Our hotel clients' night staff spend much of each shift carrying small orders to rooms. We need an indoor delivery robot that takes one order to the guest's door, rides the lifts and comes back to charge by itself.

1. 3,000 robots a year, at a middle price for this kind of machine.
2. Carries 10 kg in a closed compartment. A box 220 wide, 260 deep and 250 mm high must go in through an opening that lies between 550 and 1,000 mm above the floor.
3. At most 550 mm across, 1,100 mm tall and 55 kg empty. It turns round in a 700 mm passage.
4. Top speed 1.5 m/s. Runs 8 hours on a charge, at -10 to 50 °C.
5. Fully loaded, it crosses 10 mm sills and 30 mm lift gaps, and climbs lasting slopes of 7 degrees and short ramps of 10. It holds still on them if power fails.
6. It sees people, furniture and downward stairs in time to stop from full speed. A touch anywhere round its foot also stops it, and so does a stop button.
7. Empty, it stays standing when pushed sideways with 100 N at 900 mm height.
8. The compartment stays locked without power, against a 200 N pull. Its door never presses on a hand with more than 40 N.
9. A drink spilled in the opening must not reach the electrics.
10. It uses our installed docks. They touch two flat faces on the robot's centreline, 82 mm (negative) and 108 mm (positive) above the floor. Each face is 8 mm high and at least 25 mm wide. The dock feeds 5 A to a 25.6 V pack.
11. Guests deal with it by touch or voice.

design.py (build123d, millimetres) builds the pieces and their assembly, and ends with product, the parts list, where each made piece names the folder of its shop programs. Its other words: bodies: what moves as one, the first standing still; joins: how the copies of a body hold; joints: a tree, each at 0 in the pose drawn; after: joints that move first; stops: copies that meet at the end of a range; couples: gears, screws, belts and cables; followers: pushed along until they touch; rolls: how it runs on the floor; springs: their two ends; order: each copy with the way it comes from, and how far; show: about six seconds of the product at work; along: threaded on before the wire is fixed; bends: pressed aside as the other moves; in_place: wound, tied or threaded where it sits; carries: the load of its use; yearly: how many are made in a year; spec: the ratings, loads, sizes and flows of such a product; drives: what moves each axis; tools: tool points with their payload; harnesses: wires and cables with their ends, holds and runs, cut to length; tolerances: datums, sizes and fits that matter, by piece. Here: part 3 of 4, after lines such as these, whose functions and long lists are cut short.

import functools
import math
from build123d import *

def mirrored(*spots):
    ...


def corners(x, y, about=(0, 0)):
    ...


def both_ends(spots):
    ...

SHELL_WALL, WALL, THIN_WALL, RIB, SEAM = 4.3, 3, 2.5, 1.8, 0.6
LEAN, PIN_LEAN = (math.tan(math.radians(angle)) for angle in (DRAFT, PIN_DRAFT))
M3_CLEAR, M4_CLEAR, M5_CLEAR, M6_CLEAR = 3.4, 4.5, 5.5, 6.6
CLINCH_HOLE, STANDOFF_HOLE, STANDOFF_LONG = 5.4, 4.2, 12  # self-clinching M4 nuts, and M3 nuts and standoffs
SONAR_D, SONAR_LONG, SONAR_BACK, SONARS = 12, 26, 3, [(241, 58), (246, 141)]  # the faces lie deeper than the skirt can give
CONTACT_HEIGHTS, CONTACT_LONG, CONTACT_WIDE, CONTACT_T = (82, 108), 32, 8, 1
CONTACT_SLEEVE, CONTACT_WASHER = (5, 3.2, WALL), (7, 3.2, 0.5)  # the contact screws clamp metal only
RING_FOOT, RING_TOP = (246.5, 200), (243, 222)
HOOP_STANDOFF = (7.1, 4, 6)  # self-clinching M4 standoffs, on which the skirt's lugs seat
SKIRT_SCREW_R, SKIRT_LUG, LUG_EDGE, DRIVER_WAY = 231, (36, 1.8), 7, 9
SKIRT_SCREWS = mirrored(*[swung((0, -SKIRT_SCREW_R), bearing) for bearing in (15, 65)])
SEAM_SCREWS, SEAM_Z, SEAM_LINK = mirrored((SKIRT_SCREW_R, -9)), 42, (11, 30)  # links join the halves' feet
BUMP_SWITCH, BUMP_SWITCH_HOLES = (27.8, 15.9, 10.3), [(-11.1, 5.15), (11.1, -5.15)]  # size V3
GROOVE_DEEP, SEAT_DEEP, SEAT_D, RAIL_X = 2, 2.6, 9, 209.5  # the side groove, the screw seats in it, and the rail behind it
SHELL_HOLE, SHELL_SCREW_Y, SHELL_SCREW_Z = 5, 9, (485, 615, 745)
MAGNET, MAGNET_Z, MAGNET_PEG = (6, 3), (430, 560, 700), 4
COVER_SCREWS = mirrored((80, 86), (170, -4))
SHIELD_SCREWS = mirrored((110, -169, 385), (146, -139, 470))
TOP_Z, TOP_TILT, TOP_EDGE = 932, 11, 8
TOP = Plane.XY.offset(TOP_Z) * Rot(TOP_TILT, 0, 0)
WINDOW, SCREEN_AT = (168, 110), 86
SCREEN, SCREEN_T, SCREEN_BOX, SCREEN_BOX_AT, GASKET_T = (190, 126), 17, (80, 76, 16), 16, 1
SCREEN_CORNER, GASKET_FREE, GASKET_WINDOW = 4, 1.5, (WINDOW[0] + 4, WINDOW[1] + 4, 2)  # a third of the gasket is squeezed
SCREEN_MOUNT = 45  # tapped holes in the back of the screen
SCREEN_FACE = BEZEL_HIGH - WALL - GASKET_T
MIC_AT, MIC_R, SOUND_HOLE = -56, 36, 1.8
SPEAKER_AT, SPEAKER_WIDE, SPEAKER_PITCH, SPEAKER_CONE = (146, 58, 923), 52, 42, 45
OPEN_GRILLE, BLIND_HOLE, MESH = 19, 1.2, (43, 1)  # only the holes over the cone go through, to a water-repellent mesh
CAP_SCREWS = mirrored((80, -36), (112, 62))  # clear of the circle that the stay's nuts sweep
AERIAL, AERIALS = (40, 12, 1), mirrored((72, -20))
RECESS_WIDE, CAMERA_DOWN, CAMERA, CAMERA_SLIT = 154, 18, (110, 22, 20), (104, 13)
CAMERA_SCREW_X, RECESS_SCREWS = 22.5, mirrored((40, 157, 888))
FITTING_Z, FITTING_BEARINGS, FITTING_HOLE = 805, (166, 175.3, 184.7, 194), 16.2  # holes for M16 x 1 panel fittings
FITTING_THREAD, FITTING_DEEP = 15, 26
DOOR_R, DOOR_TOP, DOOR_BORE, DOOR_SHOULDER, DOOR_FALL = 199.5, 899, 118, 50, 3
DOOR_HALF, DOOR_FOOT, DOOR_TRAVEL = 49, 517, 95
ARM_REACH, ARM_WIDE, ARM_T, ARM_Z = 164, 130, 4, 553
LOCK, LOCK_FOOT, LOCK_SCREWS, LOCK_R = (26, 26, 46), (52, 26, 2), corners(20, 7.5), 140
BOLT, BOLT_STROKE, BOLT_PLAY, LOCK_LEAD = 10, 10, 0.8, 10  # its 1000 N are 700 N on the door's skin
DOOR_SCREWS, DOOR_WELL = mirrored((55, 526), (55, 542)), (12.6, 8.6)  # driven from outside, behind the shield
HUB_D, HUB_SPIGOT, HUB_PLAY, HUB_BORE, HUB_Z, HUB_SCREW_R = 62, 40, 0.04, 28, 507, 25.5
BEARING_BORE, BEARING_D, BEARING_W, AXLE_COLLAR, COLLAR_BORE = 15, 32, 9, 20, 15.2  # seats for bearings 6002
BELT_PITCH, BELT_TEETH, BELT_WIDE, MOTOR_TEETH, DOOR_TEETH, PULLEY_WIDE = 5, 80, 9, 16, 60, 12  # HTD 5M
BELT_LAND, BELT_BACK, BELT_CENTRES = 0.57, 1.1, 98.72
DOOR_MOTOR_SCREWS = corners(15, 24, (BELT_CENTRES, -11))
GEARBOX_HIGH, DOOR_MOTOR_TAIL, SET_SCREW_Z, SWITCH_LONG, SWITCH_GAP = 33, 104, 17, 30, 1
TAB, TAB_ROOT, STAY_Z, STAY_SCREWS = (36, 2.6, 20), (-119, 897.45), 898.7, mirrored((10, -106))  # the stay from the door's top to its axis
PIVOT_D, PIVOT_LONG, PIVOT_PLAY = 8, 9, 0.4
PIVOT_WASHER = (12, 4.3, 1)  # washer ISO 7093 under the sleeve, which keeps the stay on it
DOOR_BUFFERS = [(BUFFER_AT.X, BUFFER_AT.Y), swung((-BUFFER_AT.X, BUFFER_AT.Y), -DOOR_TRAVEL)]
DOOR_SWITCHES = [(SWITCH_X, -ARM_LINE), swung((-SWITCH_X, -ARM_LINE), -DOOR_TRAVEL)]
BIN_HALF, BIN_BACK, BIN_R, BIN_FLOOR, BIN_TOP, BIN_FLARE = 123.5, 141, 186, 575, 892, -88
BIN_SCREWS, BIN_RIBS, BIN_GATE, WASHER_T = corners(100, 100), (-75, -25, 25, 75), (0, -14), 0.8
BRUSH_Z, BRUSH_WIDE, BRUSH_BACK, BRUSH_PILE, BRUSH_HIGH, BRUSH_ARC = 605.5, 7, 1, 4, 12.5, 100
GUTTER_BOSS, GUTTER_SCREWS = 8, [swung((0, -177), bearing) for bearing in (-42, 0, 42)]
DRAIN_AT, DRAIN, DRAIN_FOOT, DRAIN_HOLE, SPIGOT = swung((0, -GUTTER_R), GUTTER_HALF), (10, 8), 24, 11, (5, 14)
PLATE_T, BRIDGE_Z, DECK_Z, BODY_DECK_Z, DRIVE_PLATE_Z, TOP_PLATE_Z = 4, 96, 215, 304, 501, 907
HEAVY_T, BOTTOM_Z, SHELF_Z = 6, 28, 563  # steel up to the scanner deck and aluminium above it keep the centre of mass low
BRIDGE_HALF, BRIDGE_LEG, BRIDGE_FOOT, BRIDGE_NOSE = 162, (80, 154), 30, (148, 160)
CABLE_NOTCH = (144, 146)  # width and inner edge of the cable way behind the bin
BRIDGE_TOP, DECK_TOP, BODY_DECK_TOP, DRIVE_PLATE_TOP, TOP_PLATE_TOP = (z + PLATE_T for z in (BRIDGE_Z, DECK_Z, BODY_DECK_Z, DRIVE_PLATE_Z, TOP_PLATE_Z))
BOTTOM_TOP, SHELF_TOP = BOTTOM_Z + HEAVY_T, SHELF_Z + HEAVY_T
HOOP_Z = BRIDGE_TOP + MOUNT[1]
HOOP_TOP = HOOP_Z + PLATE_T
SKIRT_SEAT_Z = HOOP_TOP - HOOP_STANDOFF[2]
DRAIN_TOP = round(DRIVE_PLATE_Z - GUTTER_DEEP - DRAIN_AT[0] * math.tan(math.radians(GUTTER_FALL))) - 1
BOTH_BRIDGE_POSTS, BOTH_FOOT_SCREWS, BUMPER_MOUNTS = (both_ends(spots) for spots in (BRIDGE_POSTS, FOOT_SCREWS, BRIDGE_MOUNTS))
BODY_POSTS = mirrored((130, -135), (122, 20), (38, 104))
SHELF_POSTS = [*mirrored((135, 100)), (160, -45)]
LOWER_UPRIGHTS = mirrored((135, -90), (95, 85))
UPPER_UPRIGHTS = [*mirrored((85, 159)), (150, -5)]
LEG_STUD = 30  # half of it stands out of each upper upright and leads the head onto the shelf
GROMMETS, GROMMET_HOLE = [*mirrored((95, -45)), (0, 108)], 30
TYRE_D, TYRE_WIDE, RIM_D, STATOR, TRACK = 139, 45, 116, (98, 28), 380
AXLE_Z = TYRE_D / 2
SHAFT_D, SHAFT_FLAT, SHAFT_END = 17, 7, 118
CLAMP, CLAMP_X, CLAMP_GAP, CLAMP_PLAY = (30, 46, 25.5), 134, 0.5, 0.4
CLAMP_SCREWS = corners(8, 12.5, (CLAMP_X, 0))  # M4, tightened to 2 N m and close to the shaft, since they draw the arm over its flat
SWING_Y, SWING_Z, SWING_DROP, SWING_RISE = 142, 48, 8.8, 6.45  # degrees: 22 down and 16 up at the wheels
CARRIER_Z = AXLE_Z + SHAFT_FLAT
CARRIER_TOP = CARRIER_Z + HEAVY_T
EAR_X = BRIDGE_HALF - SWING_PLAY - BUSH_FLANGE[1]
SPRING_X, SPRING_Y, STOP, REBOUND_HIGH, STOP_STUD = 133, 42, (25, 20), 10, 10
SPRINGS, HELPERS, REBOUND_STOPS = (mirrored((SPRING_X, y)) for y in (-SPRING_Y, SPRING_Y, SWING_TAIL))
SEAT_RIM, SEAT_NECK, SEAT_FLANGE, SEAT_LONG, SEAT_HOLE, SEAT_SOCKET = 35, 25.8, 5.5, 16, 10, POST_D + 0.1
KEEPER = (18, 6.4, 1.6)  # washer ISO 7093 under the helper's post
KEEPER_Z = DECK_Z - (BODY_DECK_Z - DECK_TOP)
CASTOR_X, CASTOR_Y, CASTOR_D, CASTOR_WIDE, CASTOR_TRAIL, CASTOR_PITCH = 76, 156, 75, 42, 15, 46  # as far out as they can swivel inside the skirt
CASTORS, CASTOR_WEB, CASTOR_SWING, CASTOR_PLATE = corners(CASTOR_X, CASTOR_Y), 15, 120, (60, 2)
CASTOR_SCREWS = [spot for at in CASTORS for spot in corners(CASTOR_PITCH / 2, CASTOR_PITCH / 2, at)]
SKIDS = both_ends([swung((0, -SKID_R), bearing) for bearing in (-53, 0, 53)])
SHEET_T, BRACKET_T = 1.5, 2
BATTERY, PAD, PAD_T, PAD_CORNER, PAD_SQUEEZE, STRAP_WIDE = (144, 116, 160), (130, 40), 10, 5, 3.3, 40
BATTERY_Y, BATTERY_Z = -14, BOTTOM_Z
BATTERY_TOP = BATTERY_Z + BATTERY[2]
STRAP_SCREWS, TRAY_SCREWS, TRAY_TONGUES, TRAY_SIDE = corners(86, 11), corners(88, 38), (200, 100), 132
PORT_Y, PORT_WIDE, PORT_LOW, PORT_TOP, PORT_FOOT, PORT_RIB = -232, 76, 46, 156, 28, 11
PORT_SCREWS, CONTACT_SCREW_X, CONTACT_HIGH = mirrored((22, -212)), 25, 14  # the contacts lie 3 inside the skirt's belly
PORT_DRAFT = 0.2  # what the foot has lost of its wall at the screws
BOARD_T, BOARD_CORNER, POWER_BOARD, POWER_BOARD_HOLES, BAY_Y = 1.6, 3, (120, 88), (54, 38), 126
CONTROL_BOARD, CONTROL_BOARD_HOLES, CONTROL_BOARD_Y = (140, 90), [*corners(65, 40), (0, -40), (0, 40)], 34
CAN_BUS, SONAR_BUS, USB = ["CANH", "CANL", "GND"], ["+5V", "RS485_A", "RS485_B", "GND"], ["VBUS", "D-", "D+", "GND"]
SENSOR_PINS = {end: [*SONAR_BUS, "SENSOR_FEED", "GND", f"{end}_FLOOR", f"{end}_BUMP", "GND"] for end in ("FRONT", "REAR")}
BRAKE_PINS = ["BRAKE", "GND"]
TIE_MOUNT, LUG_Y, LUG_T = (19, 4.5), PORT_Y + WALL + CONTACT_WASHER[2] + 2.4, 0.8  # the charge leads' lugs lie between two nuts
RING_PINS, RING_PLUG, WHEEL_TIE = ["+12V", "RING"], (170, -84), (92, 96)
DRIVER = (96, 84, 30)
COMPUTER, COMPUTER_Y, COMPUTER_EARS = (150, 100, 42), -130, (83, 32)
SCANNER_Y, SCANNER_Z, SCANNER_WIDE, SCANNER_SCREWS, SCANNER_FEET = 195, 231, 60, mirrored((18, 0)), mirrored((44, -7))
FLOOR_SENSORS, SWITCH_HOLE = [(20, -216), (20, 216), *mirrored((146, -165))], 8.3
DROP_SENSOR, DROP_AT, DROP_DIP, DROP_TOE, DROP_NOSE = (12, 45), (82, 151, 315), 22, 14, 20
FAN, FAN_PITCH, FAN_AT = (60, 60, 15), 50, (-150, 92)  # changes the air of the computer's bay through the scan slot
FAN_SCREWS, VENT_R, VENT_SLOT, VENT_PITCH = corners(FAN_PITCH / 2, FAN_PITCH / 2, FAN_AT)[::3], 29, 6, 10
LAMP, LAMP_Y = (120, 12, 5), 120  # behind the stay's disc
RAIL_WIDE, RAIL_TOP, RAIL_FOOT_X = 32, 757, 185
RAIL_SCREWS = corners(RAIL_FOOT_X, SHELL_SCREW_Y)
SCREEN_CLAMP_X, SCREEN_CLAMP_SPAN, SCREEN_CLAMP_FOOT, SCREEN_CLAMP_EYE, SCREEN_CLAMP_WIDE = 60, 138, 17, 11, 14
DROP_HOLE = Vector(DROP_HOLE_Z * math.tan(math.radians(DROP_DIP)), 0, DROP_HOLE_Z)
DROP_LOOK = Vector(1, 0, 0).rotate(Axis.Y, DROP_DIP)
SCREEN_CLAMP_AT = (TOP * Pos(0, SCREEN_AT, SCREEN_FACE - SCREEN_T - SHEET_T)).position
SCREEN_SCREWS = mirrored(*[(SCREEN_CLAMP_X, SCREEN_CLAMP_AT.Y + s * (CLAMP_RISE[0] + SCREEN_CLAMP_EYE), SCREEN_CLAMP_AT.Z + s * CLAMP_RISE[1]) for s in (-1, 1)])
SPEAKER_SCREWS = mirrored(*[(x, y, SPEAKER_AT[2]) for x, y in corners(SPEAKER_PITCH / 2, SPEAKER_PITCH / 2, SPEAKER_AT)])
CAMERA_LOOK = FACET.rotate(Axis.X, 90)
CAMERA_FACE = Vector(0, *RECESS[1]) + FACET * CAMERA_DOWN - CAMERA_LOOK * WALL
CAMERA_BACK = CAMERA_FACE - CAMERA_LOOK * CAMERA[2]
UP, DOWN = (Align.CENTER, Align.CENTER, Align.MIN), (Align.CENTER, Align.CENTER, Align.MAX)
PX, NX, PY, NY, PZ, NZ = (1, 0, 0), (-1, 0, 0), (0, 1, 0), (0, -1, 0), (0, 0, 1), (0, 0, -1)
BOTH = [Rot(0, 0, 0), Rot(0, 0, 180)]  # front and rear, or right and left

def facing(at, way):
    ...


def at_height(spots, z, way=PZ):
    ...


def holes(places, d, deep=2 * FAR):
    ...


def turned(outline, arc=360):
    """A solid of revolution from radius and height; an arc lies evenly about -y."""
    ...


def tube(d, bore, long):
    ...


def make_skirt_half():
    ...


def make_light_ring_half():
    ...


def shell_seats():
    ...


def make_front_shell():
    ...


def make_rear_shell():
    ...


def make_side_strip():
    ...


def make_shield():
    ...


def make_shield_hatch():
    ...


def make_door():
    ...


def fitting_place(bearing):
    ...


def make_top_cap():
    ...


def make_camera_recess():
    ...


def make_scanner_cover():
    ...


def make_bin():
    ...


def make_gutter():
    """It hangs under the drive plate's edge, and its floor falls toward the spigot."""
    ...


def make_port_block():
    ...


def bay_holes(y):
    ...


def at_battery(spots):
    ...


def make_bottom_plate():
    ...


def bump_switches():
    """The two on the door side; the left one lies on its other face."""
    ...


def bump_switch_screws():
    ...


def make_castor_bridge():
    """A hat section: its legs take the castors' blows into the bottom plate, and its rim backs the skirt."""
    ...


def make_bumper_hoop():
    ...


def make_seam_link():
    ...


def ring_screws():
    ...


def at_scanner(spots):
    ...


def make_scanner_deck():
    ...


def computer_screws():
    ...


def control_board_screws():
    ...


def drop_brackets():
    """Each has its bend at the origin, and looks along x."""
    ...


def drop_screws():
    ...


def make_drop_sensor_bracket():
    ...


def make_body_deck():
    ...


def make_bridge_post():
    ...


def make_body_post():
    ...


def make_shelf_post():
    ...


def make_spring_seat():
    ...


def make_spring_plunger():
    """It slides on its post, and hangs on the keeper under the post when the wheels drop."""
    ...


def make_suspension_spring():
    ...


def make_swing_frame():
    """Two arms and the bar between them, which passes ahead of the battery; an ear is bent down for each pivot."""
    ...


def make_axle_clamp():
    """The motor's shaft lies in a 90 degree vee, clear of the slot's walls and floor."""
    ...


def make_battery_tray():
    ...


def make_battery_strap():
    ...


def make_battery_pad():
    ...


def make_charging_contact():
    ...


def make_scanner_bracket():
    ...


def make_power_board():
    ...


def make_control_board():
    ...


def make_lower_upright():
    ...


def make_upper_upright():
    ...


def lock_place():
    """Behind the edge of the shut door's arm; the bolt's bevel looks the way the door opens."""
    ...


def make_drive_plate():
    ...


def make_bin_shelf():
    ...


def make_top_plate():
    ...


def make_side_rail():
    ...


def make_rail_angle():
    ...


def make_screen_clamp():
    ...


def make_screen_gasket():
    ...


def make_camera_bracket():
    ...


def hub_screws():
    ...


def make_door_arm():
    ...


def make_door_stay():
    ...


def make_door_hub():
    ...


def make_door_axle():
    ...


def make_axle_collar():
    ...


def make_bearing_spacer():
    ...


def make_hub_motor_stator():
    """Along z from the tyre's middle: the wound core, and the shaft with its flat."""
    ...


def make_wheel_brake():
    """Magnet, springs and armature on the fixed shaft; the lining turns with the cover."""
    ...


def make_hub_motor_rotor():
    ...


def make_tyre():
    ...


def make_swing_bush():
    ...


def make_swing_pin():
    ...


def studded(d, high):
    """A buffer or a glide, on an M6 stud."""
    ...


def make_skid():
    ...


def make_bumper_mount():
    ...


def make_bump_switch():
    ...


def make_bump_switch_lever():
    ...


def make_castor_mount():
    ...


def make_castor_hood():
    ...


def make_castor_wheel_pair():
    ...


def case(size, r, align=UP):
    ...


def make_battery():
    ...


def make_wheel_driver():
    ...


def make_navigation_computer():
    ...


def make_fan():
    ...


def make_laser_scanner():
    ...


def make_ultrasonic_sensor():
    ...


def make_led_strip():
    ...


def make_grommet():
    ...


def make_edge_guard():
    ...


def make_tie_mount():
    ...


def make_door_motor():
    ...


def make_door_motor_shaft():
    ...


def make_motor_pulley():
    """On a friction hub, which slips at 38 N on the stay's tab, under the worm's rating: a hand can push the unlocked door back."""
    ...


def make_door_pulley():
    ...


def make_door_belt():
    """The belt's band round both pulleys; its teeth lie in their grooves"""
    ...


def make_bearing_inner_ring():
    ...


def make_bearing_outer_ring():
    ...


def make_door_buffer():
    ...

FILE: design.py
def make_door_lock():
    with BuildPart() as lock:
        add([case(LOCK_FOOT, 3), case(LOCK, 2)])
        with Locations((0, 0, LOCK[2])):
            Box(BOLT + 0.2, BOLT + 0.2, 3 * BOLT_STROKE, align=DOWN, mode=Mode.SUBTRACT)
        with Locations((0, 0, LOCK[2] - 3 * BOLT_STROKE)):
            Cylinder(BOLT + 0.1, BOLT_STROKE + 2, align=UP, mode=Mode.SUBTRACT)
        holes(LOCK_SCREWS, M4_CLEAR)
    return lock.part


def make_lock_bolt():
    """Its spring holds it up; the closing arm rides over the bevel, and the coil draws it down."""
    with BuildPart() as bolt:
        with Locations((0, 0, LOCK[2] - 2 * BOLT_STROKE)):
            Box(BOLT, BOLT, 3 * BOLT_STROKE, align=UP)
            Cylinder(BOLT, 2, align=UP)
        chamfer(bolt.edges().group_by(Axis.Z)[-1].sort_by(Axis.X)[0], BOLT - 0.5)
    return bolt.part


def make_sill_brush():
    low, high = BRUSH_Z - BRUSH_WIDE / 2, BRUSH_Z + BRUSH_WIDE / 2
    r0, r1 = (BIN_R + THIN_WALL + (z - BIN_FLOOR + THIN_WALL) * LEAN for z in (low, high))
    back, tip, under, over = r0 + BRUSH_BACK, DOOR_R - WALL + 0.2, BRUSH_Z - BRUSH_PILE / 2, BRUSH_Z + BRUSH_PILE / 2
    return turned([(r0, low), (back, low), (back, under), (tip, under), (tip, over), (back, over), (back, high), (r1, high)], BRUSH_ARC)


def barrel_sensor(d=8, long=SWITCH_LONG):
    with BuildPart() as switch:
        Cylinder(d / 2, long, align=DOWN)
        chamfer(switch.edges().filter_by(GeomType.CIRCLE), 0.4)
    return switch.part


def make_bin_lamp():
    return case(LAMP, 3, DOWN)


def make_touchscreen():
    return case((*SCREEN, 3), SCREEN_CORNER, DOWN)


def make_screen_computer():
    with BuildPart() as unit:
        with Locations((0, 0, -3)):
            add(case((*SCREEN, SCREEN_T - 3), SCREEN_CORNER, DOWN))
        with Locations((0, SCREEN_BOX_AT, -SCREEN_T)):
            add(case(SCREEN_BOX, 3, DOWN))
        holes(at_height(corners(SCREEN_CLAMP_X, SCREEN_MOUNT), -SCREEN_T), 3, 6)
    return unit.part


def make_microphone_array():
    with BuildPart() as array:
        Cylinder(MIC_R + 4, 2.6, align=DOWN)
        with Locations((0, MIC_R - 2)):
            Box(14, 6, 8, align=DOWN)  # socket
    return array.part


def make_speaker():
    with BuildPart() as speaker:
        with BuildSketch():
            RectangleRounded(SPEAKER_WIDE, SPEAKER_WIDE, 5)
        extrude(amount=1)
        Cone(12, SPEAKER_CONE / 2, 9, align=DOWN)
        Cylinder(15, 18, align=DOWN)
        with Locations((0, 0, 1)):
            Cone(6, SPEAKER_CONE / 2 - 1, 6, align=DOWN, mode=Mode.SUBTRACT)
        holes(corners(SPEAKER_PITCH / 2, SPEAKER_PITCH / 2), 3.2)
    return speaker.part


def make_aerial():
    return case(AERIAL, 1, DOWN)


def make_depth_camera():
    with BuildPart() as camera:
        add(case(CAMERA, 8, DOWN))
        holes([(x, 0) for x in (-38, -12, 38)], 8, 1)  # lenses and projector
        holes(mirrored((CAMERA_SCREW_X, 0, -CAMERA[2])), 3, 6)
    return camera.part


def panel_fitting(head, collar):
    with BuildPart() as fitting:
        Cylinder(head / 2, collar, align=UP)
        chamfer(fitting.edges().sort_by(Axis.Z)[-1], 0.8)
        Cylinder(8, FITTING_THREAD, align=DOWN)
        Cylinder(7, FITTING_DEEP, align=DOWN)
    return fitting.part


def make_emergency_stop():
    with BuildPart() as stop:
        with Locations((0, 0, 9)):
            Cylinder(14.5, 11.5, align=UP)
        fillet(stop.edges().sort_by(Axis.Z)[-1], 5)
        Cylinder(6.5, 10, align=UP)
        add(panel_fitting(20, 4))
    return stop.part


def make_push_button():
    with BuildPart() as button:
        add(panel_fitting(18, 2))
        Cylinder(6, 2.3, align=UP)
    return button.part


def make_service_socket():
    with BuildPart() as socket:
        add(panel_fitting(18, 2))
        with BuildSketch(Plane.XY.offset(2)):
            SlotOverall(8.4, 2.6)  # USB Type-C receptacle
        extrude(amount=-6.2, mode=Mode.SUBTRACT)
    return socket.part


# Standard parts

@functools.cache
def screw(standard, d, long):
    head, high = {"ISO7380": (1.9 * d if d < 6 else 10.5, 0.55 * d), "ISO4762": (1.75 * d, d), "TAPPING": (1.9 * d, 0.83 * d)}[standard]
    with BuildPart() as part:
        Cylinder(head / 2, high, align=UP)
        fillet(part.edges().sort_by(Axis.Z)[-1], high * (0.1 if standard == "ISO4762" else 0.7))
        Cylinder(d / 2, long - 0.8 * d * (standard == "TAPPING"), align=DOWN)
        with BuildSketch(Plane.XY.offset(high)):
            RegularPolygon(0.31 * d, 6, major_radius=False)
        extrude(amount=-0.6 * high, mode=Mode.SUBTRACT)
        if standard == "TAPPING":
            with Locations((0, 0, -long)):
                Cone(0.1 * d, d / 2, 0.8 * d, align=UP)
    return part.part


def set_screw(d, long):
    with BuildPart() as part:
        Cylinder(d / 2, long, align=DOWN)
        chamfer(part.edges().filter_by(GeomType.CIRCLE), 0.1 * d)
        with BuildSketch():
            RegularPolygon(d / 4, 6, major_radius=False)
        extrude(amount=-2, mode=Mode.SUBTRACT)
    return part.part


def nut(d, flats, high):
    with BuildPart() as part:
        with BuildSketch():
            RegularPolygon(flats / 2, 6, major_radius=False)
            Circle(d / 2, mode=Mode.SUBTRACT)
        extrude(amount=high)
    return part.part


def lock_nut(d, flats, hexagon, high):
    with BuildPart() as part:
        add([nut(d, flats, hexagon), tube(0.94 * flats, d, high)])
    return part.part


@functools.cache
def clinch_nut(d):
    body, high, shank = {3: (6.3, 1.5, STANDOFF_HOLE), 4: (7.9, 2, CLINCH_HOLE)}[d]
    with BuildPart() as part:
        Cylinder(body / 2, high, align=UP)
        Cylinder(shank / 2, 0.9, align=DOWN)
        holes([(0, 0)], d)
    return part.part


def make_standoff():
    return tube(STANDOFF_HOLE, 3, STANDOFF_LONG)


# Where every copy stands

HERE = [Location()]
WHEELS = [side * Location(Plane((TRACK / 2, 0, AXLE_Z), x_dir=NY, z_dir=NX)) for side in BOTH]
TRAILING = [Pos(x, y, BRIDGE_Z) * Rot(0, 0, -90) for x, y in CASTORS]
SWING_AXIS = [facing((0, SWING_Y, SWING_Z), way) for way in (PX, NX)]
BAY_Z, CONTROL_Z = BRIDGE_Z + STANDOFF_LONG, BODY_DECK_Z + STANDOFF_LONG
SCREEN_PLACE = Location(TOP) * Pos(0, SCREEN_AT, SCREEN_FACE)
FITTINGS = [fitting_place(bearing) for bearing in FITTING_BEARINGS]
CONTACT_SCREWS = [(x, z) for z in CONTACT_HEIGHTS for x in (-CONTACT_SCREW_X, CONTACT_SCREW_X)]
BUMP_SWITCHES = [side * at for side in BOTH for at in bump_switches()]
DROP_SEATS = [at * facing(DROP_HOLE, DROP_LOOK) for at in drop_brackets()]
LUG_THICK = SKIRT_LUG[1] + 2.5 * LUG_EDGE * PIN_LEAN
PLACES = {
    "Bottom plate": [Pos(0, 0, BOTTOM_Z)],
    "Rebound stop": at_height(REBOUND_STOPS, BOTTOM_TOP),
    "Bump stop": at_height(SPRINGS, CARRIER_TOP),
    "Suspension spring": at_height(SPRINGS, CARRIER_TOP) + at_height(HELPERS, CARRIER_TOP + SEAT_FLANGE),
    "Spring seat": at_height(SPRINGS, DECK_Z, NZ),
    "Spring post": at_height(SPRINGS, DECK_Z - SEAT_FLANGE, NZ) + at_height(HELPERS, DECK_Z, NZ),
    "Spring plunger": at_height(HELPERS, CARRIER_TOP),
    "Keeper washer": at_height(HELPERS, KEEPER_Z, NZ),
    "Skid": at_height(SKIDS, BOTTOM_Z, NZ),
    "Swing frame": [Pos(0, 0, CARRIER_Z)],
    "Swing bush": [at * Pos(0, 0, EAR_X) for at in SWING_AXIS],
    "Swing pin": [at * Pos(0, 0, BRIDGE_HALF) * Rot(180, 0, 0) for at in SWING_AXIS],
    "Swing nut": [at * Pos(0, 0, BRIDGE_HALF + PLATE_T) for at in SWING_AXIS],
    "Axle clamp": [side * Pos(0, 0, AXLE_Z) for side in BOTH],
    "Hub motor stator": WHEELS, "Wheel brake": WHEELS, "Hub motor rotor": WHEELS, "Tyre": WHEELS,
    "Battery tray": [Pos(0, BATTERY_Y, BATTERY_Z - BRACKET_T) * Rot(0, 0, 90)],
    "Battery": [Pos(0, BATTERY_Y, BATTERY_Z)],
    "Battery pad": [Pos(0, BATTERY_Y, BATTERY_TOP - PAD_SQUEEZE)],
    "Battery strap": [Pos(0, BATTERY_Y, BATTERY_Z)],
    "Floor sensor": at_height(FLOOR_SENSORS, BOTTOM_Z - 5, NZ),
    "Bumper mount": at_height(BUMPER_MOUNTS, BRIDGE_TOP),
    "Bumper hoop": [Pos(0, 0, HOOP_Z)],
    "Bump switch": BUMP_SWITCHES, "Bump switch lever": BUMP_SWITCHES,
    "Seam link": at_height(mirrored((SKIRT_SCREW_R, 0)), SEAM_Z),
    "Port block": BOTH,
    "Ultrasonic sensor": [side * facing((0, -r, z), NY) for side in BOTH for r, z in SONARS],
    "Charging contact": [Pos(0, PORT_Y, z) * Rot(90, 0, 0) for z in CONTACT_HEIGHTS],
    "Castor bridge": [side * Pos(0, 0, BOTTOM_TOP) for side in BOTH[::-1]],
    "Castor mount": TRAILING, "Castor hood": TRAILING,
    "Castor wheel pair": [at * Pos(CASTOR_TRAIL, 0, CASTOR_D / 2 - BRIDGE_Z) for at in TRAILING],

    "Bridge post": at_height(BOTH_BRIDGE_POSTS, BRIDGE_TOP),
    "Power board": [Pos(0, -BAY_Y, BAY_Z)],
    "Wheel driver": [Pos(0, BAY_Y, BAY_Z)],
    "Scanner deck": [Pos(0, 0, DECK_Z)],
    "Grommet": at_height(GROMMETS, DECK_Z) + at_height(GROMMETS, BODY_DECK_Z),
    "Tie mount": [*(Pos(at) * Rot(0, 0, 90) for at in mirrored((*WHEEL_TIE, BRIDGE_TOP))), *(Pos(46, y, DECK_Z) * Rot(180, 0, 90) for y in (-45, 45)),
                  *(Pos(at) for at in mirrored((118, RING_PLUG[1], DECK_TOP))), Pos(82, 40, BODY_DECK_TOP) * Rot(0, 0, 90),
                  *(Pos(x, y, DRIVE_PLATE_Z) * Rot(180, 0, turn) for x, y, turn in [(-20, -135, 0), (-140, -25, 90), (58, 122, 90), (-62, 122, 90), (-38, 122, 90)]),
                  *(Pos(x, -y, BRIDGE_TOP) * Rot(0, 0, 90) for x, y in mirrored(WHEEL_TIE))],
    "Edge guard": [Pos(0, CABLE_NOTCH[1], DRIVE_PLATE_Z)],
    "Body post": at_height(BODY_POSTS, DECK_TOP),
    "Scanner bracket": [Pos(0, SCANNER_Y + SCANNER_FEET[0][1], DECK_TOP)],
    "Laser scanner": [Pos(0, SCANNER_Y, SCANNER_Z)],
    "Skirt half": BOTH, "Light ring half": BOTH, "LED strip": BOTH, "Scanner cover": HERE,
    "Body deck": [Pos(0, 0, BODY_DECK_Z)],
    "Lower upright": at_height(LOWER_UPRIGHTS, BODY_DECK_TOP),
    "Navigation computer": [Pos(0, COMPUTER_Y, BODY_DECK_TOP)],
    "Computer fan": [Pos(0, COMPUTER_Y, BODY_DECK_TOP + COMPUTER[2])],
    "Bay fan": at_height([FAN_AT], BODY_DECK_TOP),
    "Drop sensor bracket": drop_brackets(),
    "Drop sensor": [at * Pos(0, 0, DROP_NOSE) for at in DROP_SEATS],
    "Control board": [Pos(0, CONTROL_BOARD_Y, CONTROL_Z)],
    "Drive plate": [Pos(0, 0, DRIVE_PLATE_Z)],
    "Side rail": BOTH, "Rail angle": BOTH,
    "Door axle": [Pos(0, 0, DRIVE_PLATE_TOP)],
    "Axle collar": [Pos(0, 0, ARM_Z + ARM_T)],
    "Bearing spacer": [Pos(0, 0, HUB_Z + BEARING_W)],
    "Bearing inner ring": [Pos(0, 0, z) for z in (HUB_Z, ARM_Z + ARM_T - BEARING_W)],
    "Bearing outer ring": [Pos(0, 0, z) for z in (HUB_Z, ARM_Z + ARM_T - BEARING_W)],
    "Door hub": [Pos(0, 0, HUB_Z)], "Door pulley": [Pos(0, 0, HUB_Z)],
    "Door arm": [Pos(0, 0, ARM_Z) * Rot(0, 0, -90)],
    "Door motor": [Pos(BELT_CENTRES, 0, DRIVE_PLATE_Z)], "Door motor shaft": [Pos(BELT_CENTRES, 0, DRIVE_PLATE_Z)],
    "Motor pulley": [Pos(BELT_CENTRES, 0, HUB_Z)],
    "Door belt": [Pos(0, 0, HUB_Z + PULLEY_WIDE / 2)],
    "Door buffer": at_height(DOOR_BUFFERS, DRIVE_PLATE_TOP),
    "Door switch": at_height(DOOR_SWITCHES, DOOR_FOOT - SWITCH_GAP),
    "Door lock": [lock_place()], "Lock bolt": [lock_place()],
    "Gutter": HERE, "Sill brush": HERE,
    "Drain tube": at_height([DRAIN_AT], DRAIN_FOOT),
    "Shelf post": at_height(SHELF_POSTS, DRIVE_PLATE_TOP),
    "Bin shelf": [Pos(0, 0, SHELF_Z)],
    "Upper upright": at_height(UPPER_UPRIGHTS, SHELF_TOP),
    "Top plate": [Pos(0, 0, TOP_PLATE_Z)],
    "Door stay": [Pos(0, 0, STAY_Z)],
    "Pivot sleeve": [Pos(0, 0, TOP_PLATE_Z - PIVOT_LONG)],
    "Bin lamp": [Pos(0, LAMP_Y, TOP_PLATE_Z)],
    "Bin": HERE, "Door": HERE, "Top cap": HERE, "Camera recess": HERE,
    "Screen gasket": [SCREEN_PLACE * Pos(0, 0, -GASKET_T / 2)],
    "Touchscreen": [SCREEN_PLACE], "Screen computer": [SCREEN_PLACE],
    "Screen clamp": [Pos(SCREEN_CLAMP_AT + (s * SCREEN_CLAMP_X, 0, 0)) * Rot(0, 0, 90) for s in (-1, 1)],
    "Microphone array": [Location(TOP) * Pos(0, MIC_AT, -WALL)],
    "Speaker": [Pos(at) for at in mirrored(SPEAKER_AT)],
    "Speaker mesh": [Pos(x, y, TOP_Z + y * math.tan(math.radians(TOP_TILT)) - WALL) * Rot(TOP_TILT, 0, 0) for x, y, _ in mirrored(SPEAKER_AT)],
    "Aerial": [Location(TOP) * Pos(x, y, -WALL) for x, y in AERIALS],
    "Depth camera": [Location(Plane(CAMERA_FACE, x_dir=PX, z_dir=CAMERA_LOOK))],
    "Camera bracket": [Rot(0, 0, 90)],
    "Service socket": FITTINGS[:1], "Emergency stop": FITTINGS[1:2], "Power switch": FITTINGS[2:3], "Release button": FITTINGS[3:],
    "Front shell": HERE, "Rear shell": BOTH[1:], "Shield": HERE, "Shield hatch": HERE, "Side strip": BOTH,
    "Strip magnet": [side * facing((RAIL_X, 0, z), PX) for side in BOTH for z in MAGNET_Z],
    "Foot screw": at_height(BOTH_FOOT_SCREWS, BOTTOM_TOP + PLATE_T),
    "Bridge screw": at_height(BOTH_BRIDGE_POSTS, BRIDGE_Z, NZ),
    "Deck screw": at_height(BOTH_BRIDGE_POSTS + SPRINGS + HELPERS, DECK_TOP),
    "Keeper screw": at_height(HELPERS, KEEPER_Z - KEEPER[2], NZ),
    "Body post screw": at_height(BODY_POSTS, DECK_Z, NZ) + at_height(BODY_POSTS, BODY_DECK_TOP),
    "Shelf screw": at_height([(0, 0), *SHELF_POSTS], DRIVE_PLATE_Z, NZ) + at_height([(0, 0), *SHELF_POSTS], SHELF_TOP),
    "Clamp screw": [side * at for side in BOTH for at in at_height(CLAMP_SCREWS, CARRIER_Z - CLAMP_GAP - CLAMP[2], NZ)],
    "Castor screw": at_height(CASTOR_SCREWS, BRIDGE_TOP),
    "Upright screw": at_height(LOWER_UPRIGHTS, BODY_DECK_Z, NZ) + at_height(LOWER_UPRIGHTS, DRIVE_PLATE_TOP) + at_height(UPPER_UPRIGHTS, TOP_PLATE_TOP),
    "Leg stud": at_height(UPPER_UPRIGHTS, SHELF_TOP - LEG_STUD / 2 - 1, NZ),
    "Leg nut": at_height(UPPER_UPRIGHTS, SHELF_Z, NZ),
    "Fan screw": at_height(FAN_SCREWS, BODY_DECK_TOP + FAN[2]),
    "Strap screw": at_height(at_battery(STRAP_SCREWS), BATTERY_Z - BRACKET_T, NZ),
    "Tray screw": at_height(at_battery(TRAY_SCREWS), BATTERY_Z - BRACKET_T, NZ),
    "Port screw": [side * at for side in BOTH for at in at_height(PORT_SCREWS, HOOP_TOP + WALL - PORT_DRAFT)],
    "Skirt screw": [side * at for side in BOTH for at in at_height(SKIRT_SCREWS, SKIRT_SEAT_Z - LUG_THICK, NZ)],
    "Seam screw": [side * at for side in BOTH for at in at_height(SEAM_SCREWS, SEAM_Z - LUG_THICK, NZ)],
    "Hoop screw": at_height(BUMPER_MOUNTS, HOOP_TOP),
    "Bump switch screw": at_height(bump_switch_screws(), BRIDGE_TOP + BUMP_SWITCH[2]),
    "Drop bracket screw": at_height(drop_screws(), BODY_DECK_TOP + BRACKET_T),
    "Door lock screw": [lock_place() * at for at in at_height(LOCK_SCREWS, LOCK_FOOT[2])],
    "Gutter screw": at_height(GUTTER_SCREWS, DRIVE_PLATE_TOP),
    "Ring screw": at_height(ring_screws(), RING_TOP[1]),
    "Scanner bracket screw": at_height(at_scanner(SCANNER_FEET), DECK_TOP + SHEET_T),
    "Cover screw": at_height(COVER_SCREWS, DECK_TOP + WALL),
    "Computer screw": at_height(computer_screws(), BODY_DECK_TOP + BRACKET_T),
    "Rail screw": at_height(RAIL_SCREWS, DRIVE_PLATE_TOP) + at_height(RAIL_SCREWS, BODY_DECK_TOP + BRACKET_T),
    "Motor screw, thread lock": at_height(DOOR_MOTOR_SCREWS, DRIVE_PLATE_TOP),
    "Bin screw": at_height(BIN_SCREWS, BIN_FLOOR + WASHER_T),
    "Bin washer": at_height(BIN_SCREWS, BIN_FLOOR),
    "Pivot washer": at_height([(0, 0)], TOP_PLATE_Z - PIVOT_LONG, NZ),
    "Pivot screw": at_height([(0, 0)], TOP_PLATE_Z - PIVOT_LONG - PIVOT_WASHER[2], NZ),
    "Stay screw": at_height(STAY_SCREWS, 2 * TAB_ROOT[1] - STAY_Z + 0.05, NZ),
    "Shell screw": [side * facing((x, s * y, z), PX) for side in BOTH for x, y, z in shell_seats()[1:] for s in (-1, 1)],
    "Lower shell screw": [side * facing((x, s * y, z), PX) for side in BOTH for x, y, z in shell_seats()[:1] for s in (-1, 1)],
    "Hub screw": at_height(hub_screws(), ARM_Z + ARM_T),
    "Board screw": at_height(bay_holes(-BAY_Y) + bay_holes(BAY_Y), BAY_Z + BOARD_T) + at_height(control_board_screws(), CONTROL_Z + BOARD_T),
    "Scanner screw": at_height(at_scanner(SCANNER_SCREWS), SCANNER_Z - SHEET_T, NZ),
    "Camera screw": [facing(CAMERA_BACK - CAMERA_LOOK * SHEET_T + (s * CAMERA_SCREW_X, 0, 0), -CAMERA_LOOK) for s in (-1, 1)],
    "Panel screw": [SCREEN_PLACE * at for at in at_height(corners(SCREEN_CLAMP_X, SCREEN_MOUNT), -SCREEN_T - SHEET_T, NZ)],
    "Contact screw": [facing((x, PORT_Y - CONTACT_T, z), NY) for x, z in CONTACT_SCREWS],
    "Door screw": [facing((x, -ARM_REACH - ARM_T - WALL, z), NY) for x, z in DOOR_SCREWS],
    "Shield screw": [facing((x, y + WALL, z), PY) for x, y, z in SHIELD_SCREWS],
    "Cap screw": at_height(CAP_SCREWS, TOP_PLATE_Z, NZ),
    "Screen screw": [facing(at, NZ) for at in SCREEN_SCREWS],
    "Speaker screw": [facing(at, NZ) for at in SPEAKER_SCREWS],
    "Recess screw": [facing((x, y - SHEET_T, z), NY) for x, y, z in RECESS_SCREWS],
    "Set screw": [facing((BELT_CENTRES - 8, 0, HUB_Z + SET_SCREW_Z), NX)],
    "Contact sleeve": [facing((x, PORT_Y, z), PY) for x, z in CONTACT_SCREWS],
    "Contact washer": [facing((x, PORT_Y + WALL, z), PY) for x, z in CONTACT_SCREWS],
    "Contact nut": [facing((x, PORT_Y + WALL + CONTACT_WASHER[2], z), PY) for x, z in CONTACT_SCREWS] + [facing((x, LUG_Y + LUG_T, z), PY) for x, z in CONTACT_SCREWS[::3]],
    "Switch nut": at_height(DOOR_SWITCHES, DRIVE_PLATE_Z, NZ) + at_height(DOOR_SWITCHES, DRIVE_PLATE_TOP),
    "Floor sensor nut": at_height(FLOOR_SENSORS, BOTTOM_Z, NZ) + at_height(FLOOR_SENSORS, BOTTOM_TOP),
    "Panel nut": [at * Pos(0, 0, -WALL - 0.27) * Rot(180, 0, 0) for at in FITTINGS],
    "Clinch nut": at_height(computer_screws() + RAIL_SCREWS + FAN_SCREWS + drop_screws(), BODY_DECK_Z, NZ) + at_height(BIN_SCREWS, SHELF_Z, NZ),
    "Door lock nut": [lock_place() * at for at in at_height(LOCK_SCREWS, -PLATE_T, NZ)],
    "Port nut": at_height(both_ends(PORT_SCREWS), HOOP_Z, NZ),
    "Hoop standoff": at_height(both_ends(SKIRT_SCREWS), HOOP_TOP, NZ),
    "Bump switch washer": at_height(bump_switch_screws(), BRIDGE_Z, NZ),
    "Bump switch nut": at_height(bump_switch_screws(), BRIDGE_Z - CONTACT_WASHER[2], NZ),
    "Drop sensor nut": [at * seat for at in DROP_SEATS for seat in (Location(), facing((0, 0, -BRACKET_T), NZ))],
    "Strap nut": at_height(at_battery(STRAP_SCREWS), BATTERY_Z + BRACKET_T),
    "Rail nut": [side * facing((RAIL_X - BRACKET_T, s * SHELL_SCREW_Y, z), NX) for side in BOTH for z in SHELL_SCREW_Z[1:] for s in (-1, 1)],
    "Angle nut": [side * at for side in BOTH for _, y in RAIL_SCREWS[1::2]
                  for at in (facing((RAIL_X - 2 * BRACKET_T, y, SHELL_SCREW_Z[0]), NX), facing((RAIL_FOOT_X, y, DRIVE_PLATE_Z - BRACKET_T), NZ))],
    "Pivot nut": [Pos(0, 0, TOP_PLATE_TOP)],
    "Stay nut": at_height(STAY_SCREWS, STAY_Z + SHEET_T),
    "Castor nut": at_height(CASTOR_SCREWS, BRIDGE_Z - CASTOR_PLATE[1], NZ),
    "Buffer nut": at_height(DOOR_BUFFERS, DRIVE_PLATE_Z, NZ),
    "Standoff": at_height(bay_holes(-BAY_Y) + bay_holes(BAY_Y), BRIDGE_Z) + at_height(control_board_screws(), BODY_DECK_Z),
}
# Machine screws that no lock nut holds are ordered with a polyamide locking patch, which their standard names leave out
SCREWS = {name: size for size, names in {
    ("ISO7380", 6, 20): ["Bridge screw", "Deck screw", "Body post screw", "Shelf screw"],
    ("ISO7380", 6, 12): ["Foot screw", "Keeper screw"],
    ("ISO7380", 5, 16): ["Upright screw", "Castor screw"],
    ("ISO4762", 4, 45): ["Hub screw"],
    ("ISO7380", 4, 35): ["Clamp screw"],
    ("ISO7380", 4, 22): ["Fan screw"],
    ("ISO7380", 4, 16): ["Bin screw", "Pivot screw"],
    ("ISO7380", 4, 12): ["Lower shell screw"],
    ("ISO7380", 4, 10): ["Port screw"],
    ("ISO7380", 4, 8): ["Strap screw", "Tray screw", "Shell screw", "Skirt screw", "Ring screw", "Scanner bracket screw", "Cover screw",
                        "Computer screw", "Rail screw", "Motor screw, thread lock", "Door screw", "Seam screw", "Hoop screw", "Drop bracket screw", "Door lock screw"],
    ("ISO7380", 3, 20): ["Bump switch screw"],
    ("ISO7380", 3, 12): ["Contact screw"],
    ("ISO7380", 3, 6): ["Board screw", "Scanner screw", "Camera screw", "Panel screw", "Stay screw"],
    ("TAPPING", 4.2, 16): ["Shield screw"],
    ("TAPPING", 4.2, 13): ["Cap screw"],
    ("TAPPING", 2.9, 9.5): ["Screen screw", "Speaker screw", "Recess screw"],
    ("TAPPING", 2.9, 13): ["Gutter screw"],
}.items() for name in names}


def placed(name, piece=None):
    piece = piece or screw(*SCREWS[name])
    return [at * piece for at in PLACES[name]]


if __name__ == "__main__":
    assembly = Compound(children=[
        *placed("Bottom plate", make_bottom_plate()),  # Bottom plate
        *placed("Rebound stop", studded(STOP[0], REBOUND_HIGH)),  # Rebound stop
        *placed("Bump stop", studded(*STOP)),  # Bump stop
        *placed("Skid", make_skid()),  # Skid
        *placed("Suspension spring", make_suspension_spring()),  # Suspension spring
        *placed("Spring seat", make_spring_seat()),  # Spring seat
        *placed("Spring post", make_body_post()),  # Spring post
        *placed("Spring plunger", make_spring_plunger()),  # Spring plunger
        *placed("Swing frame", make_swing_frame()),  # Swing frame
        *placed("Swing bush", make_swing_bush()),  # Swing bush
        *placed("Swing pin", make_swing_pin()),  # Swing pin
        *placed("Swing nut", lock_nut(8, 13, 6.8, 9.2)),  # Swing nut
        *placed("Axle clamp", make_axle_clamp()),  # Axle clamp
        *placed("Hub motor stator", make_hub_motor_stator()),  # Hub motor stator
        *placed("Wheel brake", make_wheel_brake()),  # Wheel brake
        *placed("Hub motor rotor", make_hub_motor_rotor()),  # Hub motor rotor
        *placed("Tyre", make_tyre()),  # Tyre
        *placed("Battery tray", make_battery_tray()),  # Battery tray
        *placed("Battery", make_battery()),  # Battery
        *placed("Battery pad", make_battery_pad()),  # Battery pad
        *placed("Battery strap", make_battery_strap()),  # Battery strap
        *placed("Floor sensor", barrel_sensor()),  # Floor sensor
        *placed("Bumper mount", make_bumper_mount()),  # Bumper mount
        *placed("Bumper hoop", make_bumper_hoop()),  # Bumper hoop
        *placed("Bump switch", make_bump_switch()),  # Bump switch
        *placed("Bump switch lever", make_bump_switch_lever()),  # Bump switch lever
        *placed("Seam link", make_seam_link()),  # Seam link
        *placed("Port block", make_port_block()),  # Port block
        *placed("Ultrasonic sensor", make_ultrasonic_sensor()),  # Ultrasonic sensor
        *placed("Charging contact", make_charging_contact()),  # Charging contact
        *placed("Castor bridge", make_castor_bridge()),  # Castor bridge
        *placed("Castor mount", make_castor_mount()),  # Castor mount
        *placed("Castor hood", make_castor_hood()),  # Castor hood
        *placed("Castor wheel pair", make_castor_wheel_pair()),  # Castor wheel pair
        *placed("Bridge post", make_bridge_post()),  # Bridge post
        *placed("Power board", make_power_board()),  # Power board
        *placed("Wheel driver", make_wheel_driver()),  # Wheel driver
        *placed("Scanner deck", make_scanner_deck()),  # Scanner deck
        *placed("Grommet", make_grommet()),  # Grommet
        *placed("Tie mount", make_tie_mount()),  # Tie mount
        *placed("Edge guard", make_edge_guard()),  # Edge guard
        *placed("Body post", make_body_post()),  # Body post
        *placed("Scanner bracket", make_scanner_bracket()),  # Scanner bracket
        *placed("Laser scanner", make_laser_scanner()),  # Laser scanner
        *placed("Skirt half", make_skirt_half()),  # Skirt half
        *placed("Light ring half", make_light_ring_half()),  # Light ring half
        *placed("LED strip", make_led_strip()),  # LED strip
        *placed("Scanner cover", make_scanner_cover()),  # Scanner cover
        *placed("Body deck", make_body_deck()),  # Body deck
        *placed("Lower upright", make_lower_upright()),  # Lower upright
        *placed("Navigation computer", make_navigation_computer()),  # Navigation computer
        *placed("Computer fan", make_fan()),  # Computer fan
        *placed("Bay fan", make_fan()),  # Bay fan
        *placed("Drop sensor bracket", make_drop_sensor_bracket()),  # Drop sensor bracket
        *placed("Drop sensor", barrel_sensor(*DROP_SENSOR)),  # Drop sensor
        *placed("Control board", make_control_board()),  # Control board
        *placed("Drive plate", make_drive_plate()),  # Drive plate
        *placed("Side rail", make_side_rail()),  # Side rail
        *placed("Rail angle", make_rail_angle()),  # Rail angle
        *placed("Door axle", make_door_axle()),  # Door axle
        *placed("Axle collar", make_axle_collar()),  # Axle collar
        *placed("Bearing spacer", make_bearing_spacer()),  # Bearing spacer
        *placed("Bearing inner ring", make_bearing_inner_ring()),  # Bearing inner ring
        *placed("Bearing outer ring", make_bearing_outer_ring()),  # Bearing outer ring
        *placed("Door hub", make_door_hub()),  # Door hub
        *placed("Door pulley", make_door_pulley()),  # Door pulley
        *placed("Door arm", make_door_arm()),  # Door arm
        *placed("Door motor", make_door_motor()),  # Door motor
        *placed("Door motor shaft", make_door_motor_shaft()),  # Door motor shaft
        *placed("Motor pulley", make_motor_pulley()),  # Motor pulley
        *placed("Door belt", make_door_belt()),  # Door belt
        *placed("Door buffer", make_door_buffer()),  # Door buffer
        *placed("Door switch", barrel_sensor()),  # Door switch
        *placed("Door lock", make_door_lock()),  # Door lock
        *placed("Lock bolt", make_lock_bolt()),  # Lock bolt
        *placed("Gutter", make_gutter()),  # Gutter
        *placed("Drain tube", tube(*DRAIN, DRAIN_TOP - DRAIN_FOOT)),  # Drain tube
        *placed("Shelf post", make_shelf_post()),  # Shelf post
        *placed("Bin shelf", make_bin_shelf()),  # Bin shelf
        *placed("Upper upright", make_upper_upright()),  # Upper upright
        *placed("Top plate", make_top_plate()),  # Top plate
        *placed("Door stay", make_door_stay()),  # Door stay
        *placed("Pivot sleeve", tube(PIVOT_D, 4.3, PIVOT_LONG)),  # Pivot sleeve
        *placed("Pivot washer", tube(*PIVOT_WASHER)),  # Pivot washer
        *placed("Bin lamp", make_bin_lamp()),  # Bin lamp
        *placed("Bin", make_bin()),  # Bin
        *placed("Sill brush", make_sill_brush()),  # Sill brush
        *placed("Door", make_door()),  # Door
        *placed("Top cap", make_top_cap()),  # Top cap
        *placed("Camera recess", make_camera_recess()),  # Camera recess
        *placed("Screen gasket", make_screen_gasket()),  # Screen gasket
        *placed("Touchscreen", make_touchscreen()),  # Touchscreen
        *placed("Screen computer", make_screen_computer()),  # Screen computer
        *placed("Screen clamp", make_screen_clamp()),  # Screen clamp
        *placed("Microphone array", make_microphone_array()),  # Microphone array
        *placed("Speaker", make_speaker()),  # Speaker
        *placed("Speaker mesh", Cylinder(MESH[0] / 2, MESH[1], align=DOWN)),  # Speaker mesh
        *placed("Aerial", make_aerial()),  # Aerial
        *placed("Depth camera", make_depth_camera()),  # Depth camera
        *placed("Camera bracket", make_camera_bracket()),  # Camera bracket
        *placed("Service socket", make_service_socket()),  # Service socket
        *placed("Emergency stop", make_emergency_stop()),  # Emergency stop
        *placed("Power switch", make_push_button()),  # Power switch
        *placed("Release button", make_push_button()),  # Release button
        *placed("Front shell", make_front_shell()),  # Front shell
        *placed("Rear shell", make_rear_shell()),  # Rear shell
        *placed("Shield", make_shield()),  # Shield
        *placed("Shield hatch", make_shield_hatch()),  # Shield hatch
        *placed("Side strip", make_side_strip()),  # Side strip
        *placed("Strip magnet", Cylinder(MAGNET[0] / 2, MAGNET[1], align=UP)),  # Strip magnet
        *placed("Foot screw"),  # Foot screw
        *placed("Bridge screw"),  # Bridge screw
        *placed("Deck screw"),  # Deck screw
        *placed("Body post screw"),  # Body post screw
        *placed("Shelf screw"),  # Shelf screw
        *placed("Clamp screw"),  # Clamp screw
        *placed("Castor screw"),  # Castor screw
        *placed("Upright screw"),  # Upright screw
        *placed("Strap screw"),  # Strap screw
        *placed("Tray screw"),  # Tray screw
        *placed("Port screw"),  # Port screw
        *placed("Skirt screw"),  # Skirt screw
        *placed("Ring screw"),  # Ring screw
        *placed("Scanner bracket screw"),  # Scanner bracket screw
        *placed("Cover screw"),  # Cover screw
        *placed("Computer screw"),  # Computer screw
        *placed("Rail screw"),  # Rail screw
        *placed("Motor screw, thread lock"),  # Motor screw, thread lock
        *placed("Bin screw"),  # Bin screw
        *placed("Bin washer", tube(9, 4.3, WASHER_T)),  # Bin washer
        *placed("Pivot screw"),  # Pivot screw
        *placed("Stay screw"),  # Stay screw
        *placed("Shell screw"),  # Shell screw
        *placed("Lower shell screw"),  # Lower shell screw
        *placed("Hub screw"),  # Hub screw
        *placed("Board screw"),  # Board screw
        *placed("Scanner screw"),  # Scanner screw
        *placed("Camera screw"),  # Camera screw
        *placed("Panel screw"),  # Panel screw
        *placed("Contact screw"),  # Contact screw
        *placed("Door screw"),  # Door screw
        *placed("Shield screw"),  # Shield screw
        *placed("Cap screw"),  # Cap screw
        *placed("Screen screw"),  # Screen screw
        *placed("Speaker screw"),  # Speaker screw
        *placed("Recess screw"),  # Recess screw
        *placed("Fan screw"),  # Fan screw
        *placed("Keeper screw"),  # Keeper screw
        *placed("Seam screw"),  # Seam screw
        *placed("Hoop screw"),  # Hoop screw
        *placed("Bump switch screw"),  # Bump switch screw
        *placed("Drop bracket screw"),  # Drop bracket screw
        *placed("Door lock screw"),  # Door lock screw
        *placed("Gutter screw"),  # Gutter screw
        *placed("Keeper washer", tube(*KEEPER)),  # Keeper washer
        *placed("Bump switch washer", tube(*CONTACT_WASHER)),  # Bump switch washer
        *placed("Bump switch nut", lock_nut(3, 5.5, 2.4, 3.9)),  # Bump switch nut
        *placed("Drop sensor nut", nut(12, 18, 6)),  # Drop sensor nut
        *placed("Set screw", set_screw(4, 5)),  # Set screw
        *placed("Leg stud", set_screw(5, LEG_STUD)),  # Leg stud
        *placed("Leg nut", lock_nut(5, 8, 4.7, 6.2)),  # Leg nut
        *placed("Contact sleeve", tube(*CONTACT_SLEEVE)),  # Contact sleeve
        *placed("Contact washer", tube(*CONTACT_WASHER)),  # Contact washer
        *placed("Floor sensor nut", nut(8, 13, 4)),  # Floor sensor nut
        *placed("Contact nut", nut(3, 5.5, 2.4)),  # Contact nut
        *placed("Switch nut", nut(8, 13, 4)),  # Switch nut
        *placed("Panel nut", nut(16, 18, 3)),  # Panel nut
        *placed("Clinch nut", clinch_nut(4)),  # Clinch nut
        *placed("Strap nut", clinch_nut(4)),  # Strap nut
        *placed("Rail nut", clinch_nut(4)),  # Rail nut
        *placed("Angle nut", clinch_nut(4)),  # Angle nut
        *placed("Pivot nut", clinch_nut(4)),  # Pivot nut
        *placed("Door lock nut", clinch_nut(4)),  # Door lock nut
        *placed("Port nut", clinch_nut(4)),  # Port nut
        *placed("Hoop standoff", tube(*HOOP_STANDOFF)),  # Hoop standoff
        *placed("Stay nut", clinch_nut(3)),  # Stay nut
        *placed("Castor nut", lock_nut(5, 8, 4.7, 6.2)),  # Castor nut
        *placed("Buffer nut", lock_nut(6, 10, 5.2, 7)),  # Buffer nut
        *placed("Standoff", make_standoff()),  # Standoff
    ])


def every(name, first=1, last=None):
    return [f"{name}-{k}" for k in range(first, (last or len(PLACES[name])) + 1)]


def made(material, finish, *names, **more):
    return {name: {"folder": name.lower().replace(" ", "_"), "material": material, "finish": finish, **more} for name in names}


def bought(what, finish, grams, **more):
    return {"bought": what, "finish": finish, "grams": grams, **more}


def threads(d, pitch, spots, z0, z1, male=False):
    return [{"male": male, "d": d, "pitch": pitch, "from": [x, y, z0], "to": [x, y, z1]} for x, y in spots]


def put(copies, way=PZ, travel=40):
    return {"put": every(copies) if isinstance(copies, str) else copies, "from": list(way), "travel": travel}


def group(name, first, *steps):
    return {"group": name, "steps": [{"put": [first] if isinstance(first, str) else first}, *steps]}


def bridge_steps(k, unit, tie_mounts, *wheels):
    return group(f"bridge {k}", f"Castor bridge-{k}", put(every("Standoff", 4 * k - 3, 4 * k), NZ), put(every("Bridge post", 3 * k - 2, 3 * k)), put(every("Bridge screw", 3 * k - 2, 3 * k), NZ),
                 *wheels, *[put([f"Castor mount-{n}", f"Castor hood-{n}", f"Castor wheel pair-{n}"], NZ) for n in (2 * k - 1, 2 * k)],
                 *[put([f"Castor nut-{8 * k - n - row}" for n in (0, 1, 4, 5)], way, 70) for row, way in ((0, PY), (2, NY))],
                 put(every("Castor screw", 8 * k - 7, 8 * k)), put(unit), put(every("Board screw", 4 * k - 3, 4 * k)), put(tie_mounts), put(every("Bumper mount", 2 * k - 1, 2 * k)),
                 *[put([f"Bump switch-{n}", f"Bump switch lever-{n}"]) for n in (2 * k - 1, 2 * k)],
                 *[put(every(f"Bump switch {name}", 4 * k - 3, 4 * k), way, 22) for name, way in (("screw", PZ), ("washer", NZ), ("nut", NZ))])


def outward(place):
    return Plane(place).z_dir


HUB_MOTOR = "brushless hub servo motor 24 V 150 W, 3 N m, 9 N m peak, 139 mm rubber tyre, 4096-step magnetic encoder, spring-applied brake 5 N m with 24 V 0.4 A coil, sealed ball bearings, IP54"
CASTOR = "twin-wheel castor 75, ball race, plate 60 x 60, polyurethane, 60 kg"
DOOR_MOTOR = "worm gear motor 12 V 1.2 A 30 rpm, 1.8 N m, 58 x 40, shaft 8 mm, with Hall encoder and suppression capacitors"
COMPUTER_UNIT = "navigation computer 9 to 36 V 25 W with fan, 2 x Ethernet, USB 3, CAN"
PANEL_UNIT = "8 inch touch panel computer 12 V 8 W with Wi-Fi, 4G and audio amplifier"
DOOR_LOCK = "solenoid latch 24 V 0.3 A, locked without power, bevelled bolt 10 x 10, stroke 10, pull 5 N, holds 1000 N"
MICROSWITCH = "sealed lever microswitch V3 with leads, long lever 50 mm, normally closed, gold contacts, 30 V 0.1 A"
M6_STUD = threads(6, 1, [(0, 0)], 0, -STOP_STUD, male=True)
BARREL = threads(16, 1, [(0, 0)], 0, -FITTING_THREAD, male=True)
SIDES = {"right": 1, "left": 2}

def socket(on, by, at, out, row):
    return {"on": on, "by": by, "at": list(at), "out": list(out), "row": list(row)}


def lead(on, at, out, row=PX):
    return socket(on, "lead", at, out, row)


def tail(name, k, long):
    """The lead at the back of a barrel sensor."""
    place = PLACES[name][k - 1] * Pos(0, 0, -long)
    return lead(f"{name}-{k}", place.position, -outward(place), Plane(place).x_dir)


def on_screen(by, x, y, out):
    """A socket on the box behind the screen."""
    out = Vector(out).rotate(Axis.X, TOP_TILT)
    return socket("Screen computer-1", by, (SCREEN_PLACE * Pos(x, SCREEN_BOX_AT + y, -SCREEN_T - 9)).position, out, out.cross(outward(SCREEN_PLACE)))


def on_computer(by, x):
    return socket("Navigation computer-1", by, (x, COMPUTER_Y + COMPUTER[1] / 2, BODY_DECK_TOP + 16), PY, PX)


def on_fitting(k, name, by="solder"):
    return {**socket(f"{name}-1", by, (FITTINGS[k] * Pos(0, 0, -FITTING_DEEP)).position, -outward(FITTINGS[k]), Plane(FITTINGS[k]).x_dir), "pitch": 2.5}


def power(ref):
    return {"board": "Power board-1", "ref": ref}


def control(ref):
    return {"board": "Control board-1", "ref": ref}


def after(step, end_or_hold):
    return {**end_or_hold, "after": step}


def from_base(ref):
    """The upper end of a harness that is laid while the base is still open at its sides."""
    return after("@body deck", control(ref))


def tie(copy, at, along=PZ):
    return {"tie": copy, "at": list(at), "along": list(along)}


def mount(k, bundle):
    place = PLACES["Tie mount"][k - 1]
    return tie(f"Tie mount-{k}", (place * Pos(0, 0, TIE_MOUNT[1] + bundle / 2)).position, Plane(place).x_dir)

def tape(copy, at, along):
    return {"by": "tape", "on": copy, "at": list(at), "along": list(along)}


def breakout(at, along=PZ):
    return {"at": list(at), "along": list(along)}


def covered(cover, *via):
    return {"via": [list(v) if isinstance(v, (tuple, Vector)) else v for v in via], **({"cover": cover} if cover else {})}


def run(*via):
    return covered(None, *via)


def wires(start, end, nets, size, colours, amps, first=1):
    """Pin for pin; at the start they begin on the pin called first."""
    amps = amps if isinstance(amps, tuple) else [amps] * len(nets)
    return [[net, f"{start}.{first + k}", f"{end}.{k + 1}", f"{size} {colour}", amps[k]] for k, (net, colour) in enumerate(zip(nets, colours.split()))]


def motor_harness(side, k):
    s, stator, z = 3 - 2 * k, f"Hub motor stator-{k}", BAY_Z + 12
    return {"name": f"{side.title()} motor", "after": "Foot screw-1",
            "ends": {"motor": {**lead(stator, (s * SHAFT_END, 3, AXLE_Z), (-s, 0, 0), PY), "pitch": 1},
                     "phases": socket("Wheel driver-1", "MR30", (s * DRIVER[0] / 2, BAY_Y + 8, z), (s, 0, 0), PY),
                     "encoder": socket("Wheel driver-1", "JST PH 5", (s * DRIVER[0] / 2, BAY_Y + 26, z), (s, 0, 0), PY)},
            "holds": {"tie": mount(3 - k, 7)},
            "runs": [covered("sleeve", "motor", 135, (s * 94, 14, 82), (s * 92, 55, 108), "tie"), run("tie", 65, "phases"), covered("twisted", "tie", 85, "encoder")],
            "wires": wires("motor", "phases", [f"{side} {phase}" for phase in "UVW"], "AWG18 silicone", "yellow green blue", 7)
            + wires("motor", "encoder", [f"{side} {net}" for net in ("5V", "0V", "A", "B", "PWM")], "AWG28 silicone", "red black white grey orange", 0.05, 4)}


def brake_harness(side, k):
    s = 3 - 2 * k
    return {"name": f"{side.title()} brake", "after": "Foot screw-1",
            "ends": {"brake": {**lead(f"Hub motor stator-{k}", (s * SHAFT_END, -5, AXLE_Z), (-s, 0, 0), PZ), "pitch": 1.5}, "board": power(f"J{4 + k}")},
            "holds": {"tie": mount(15 - k, 4)},
            "runs": [covered("sleeve", "brake", 130, (s * 94, -16, 82), (s * 92, -55, 108), "tie"), covered("twisted", "tie", 110, (s * 78, -142, 138), "board")],
            "wires": wires("board", "brake", BRAKE_PINS, "AWG22 silicone", "red black", 0.4)}


def sensor_harness(end, k, ref, *way):
    """The two ultrasonic sensors, the middle floor sensor and the two bump switches of one end; the switches lie in series."""
    s, nets = 2 * k - 3, SENSOR_PINS[end]
    switches = {("left", "right")[BUMP_SWITCHES[n].position.X > 0]: n for n in (2 * k - 2, 2 * k - 1)}
    return {"name": f"{end.title()} sensors", "after": "@deck",
            "ends": {"board": {**from_base(ref), "keyed": "label"}, "floor": tail("Floor sensor", k, SWITCH_LONG),
                     **{side: {**lead(f"Bump switch-{n + 1}", (BUMP_SWITCHES[n] * Pos(0, -BUMP_SWITCH[1] / 2)).position, -Plane(BUMP_SWITCHES[n]).y_dir, Plane(BUMP_SWITCHES[n]).x_dir), "pitch": 2}
                        for side, n in switches.items()},
                     **{name: lead(f"Ultrasonic sensor-{2 * k - 1 + n}", (0, s * (r - SONAR_LONG - SONAR_BACK), z), (0, -s, 0))
                        for n, (name, (r, z)) in enumerate(zip(("low", "high"), SONARS))}},
            "holds": {"tie": tie(f"Bridge post-{3 * k - 2}", (10.5, s * 192, 170))},
            "runs": [covered("twisted", "low", 150, (14, s * 203, 68), (29, s * 213, 94), (31, s * 193, 124), "tie"), covered("twisted", "high", 55, "tie"),
                     covered("sleeve", "floor", 145, (35, s * 213, 94), (37, s * 193, 124), "tie"),
                     covered("twisted", "right", 130, (84, s * 180, 120), (36, s * 184, 144), "tie"), covered("twisted", "left", 156, (-84, s * 180, 120), (-30, s * 176, 146), (4, s * 179, 151), "tie"),
                     covered("sleeve", "tie", *way, "board")],
            "wires": [wire for name in ("low", "high") for wire in wires("board", name, SONAR_BUS, "AWG28", "red yellow green black", 0.02)]
            + wires("board", "floor", nets[4:7], "AWG28", "brown blue black", 0.02, 5)
            + [[net, start, to, f"AWG28 {colour}", 0.01] for net, start, to, colour in [
                (nets[7], "board.8", "right.1", "white"), (f"{nets[7]}_LINK", "right.2", "left.1", "grey"), (nets[8], "board.9", "left.2", "black")]]}
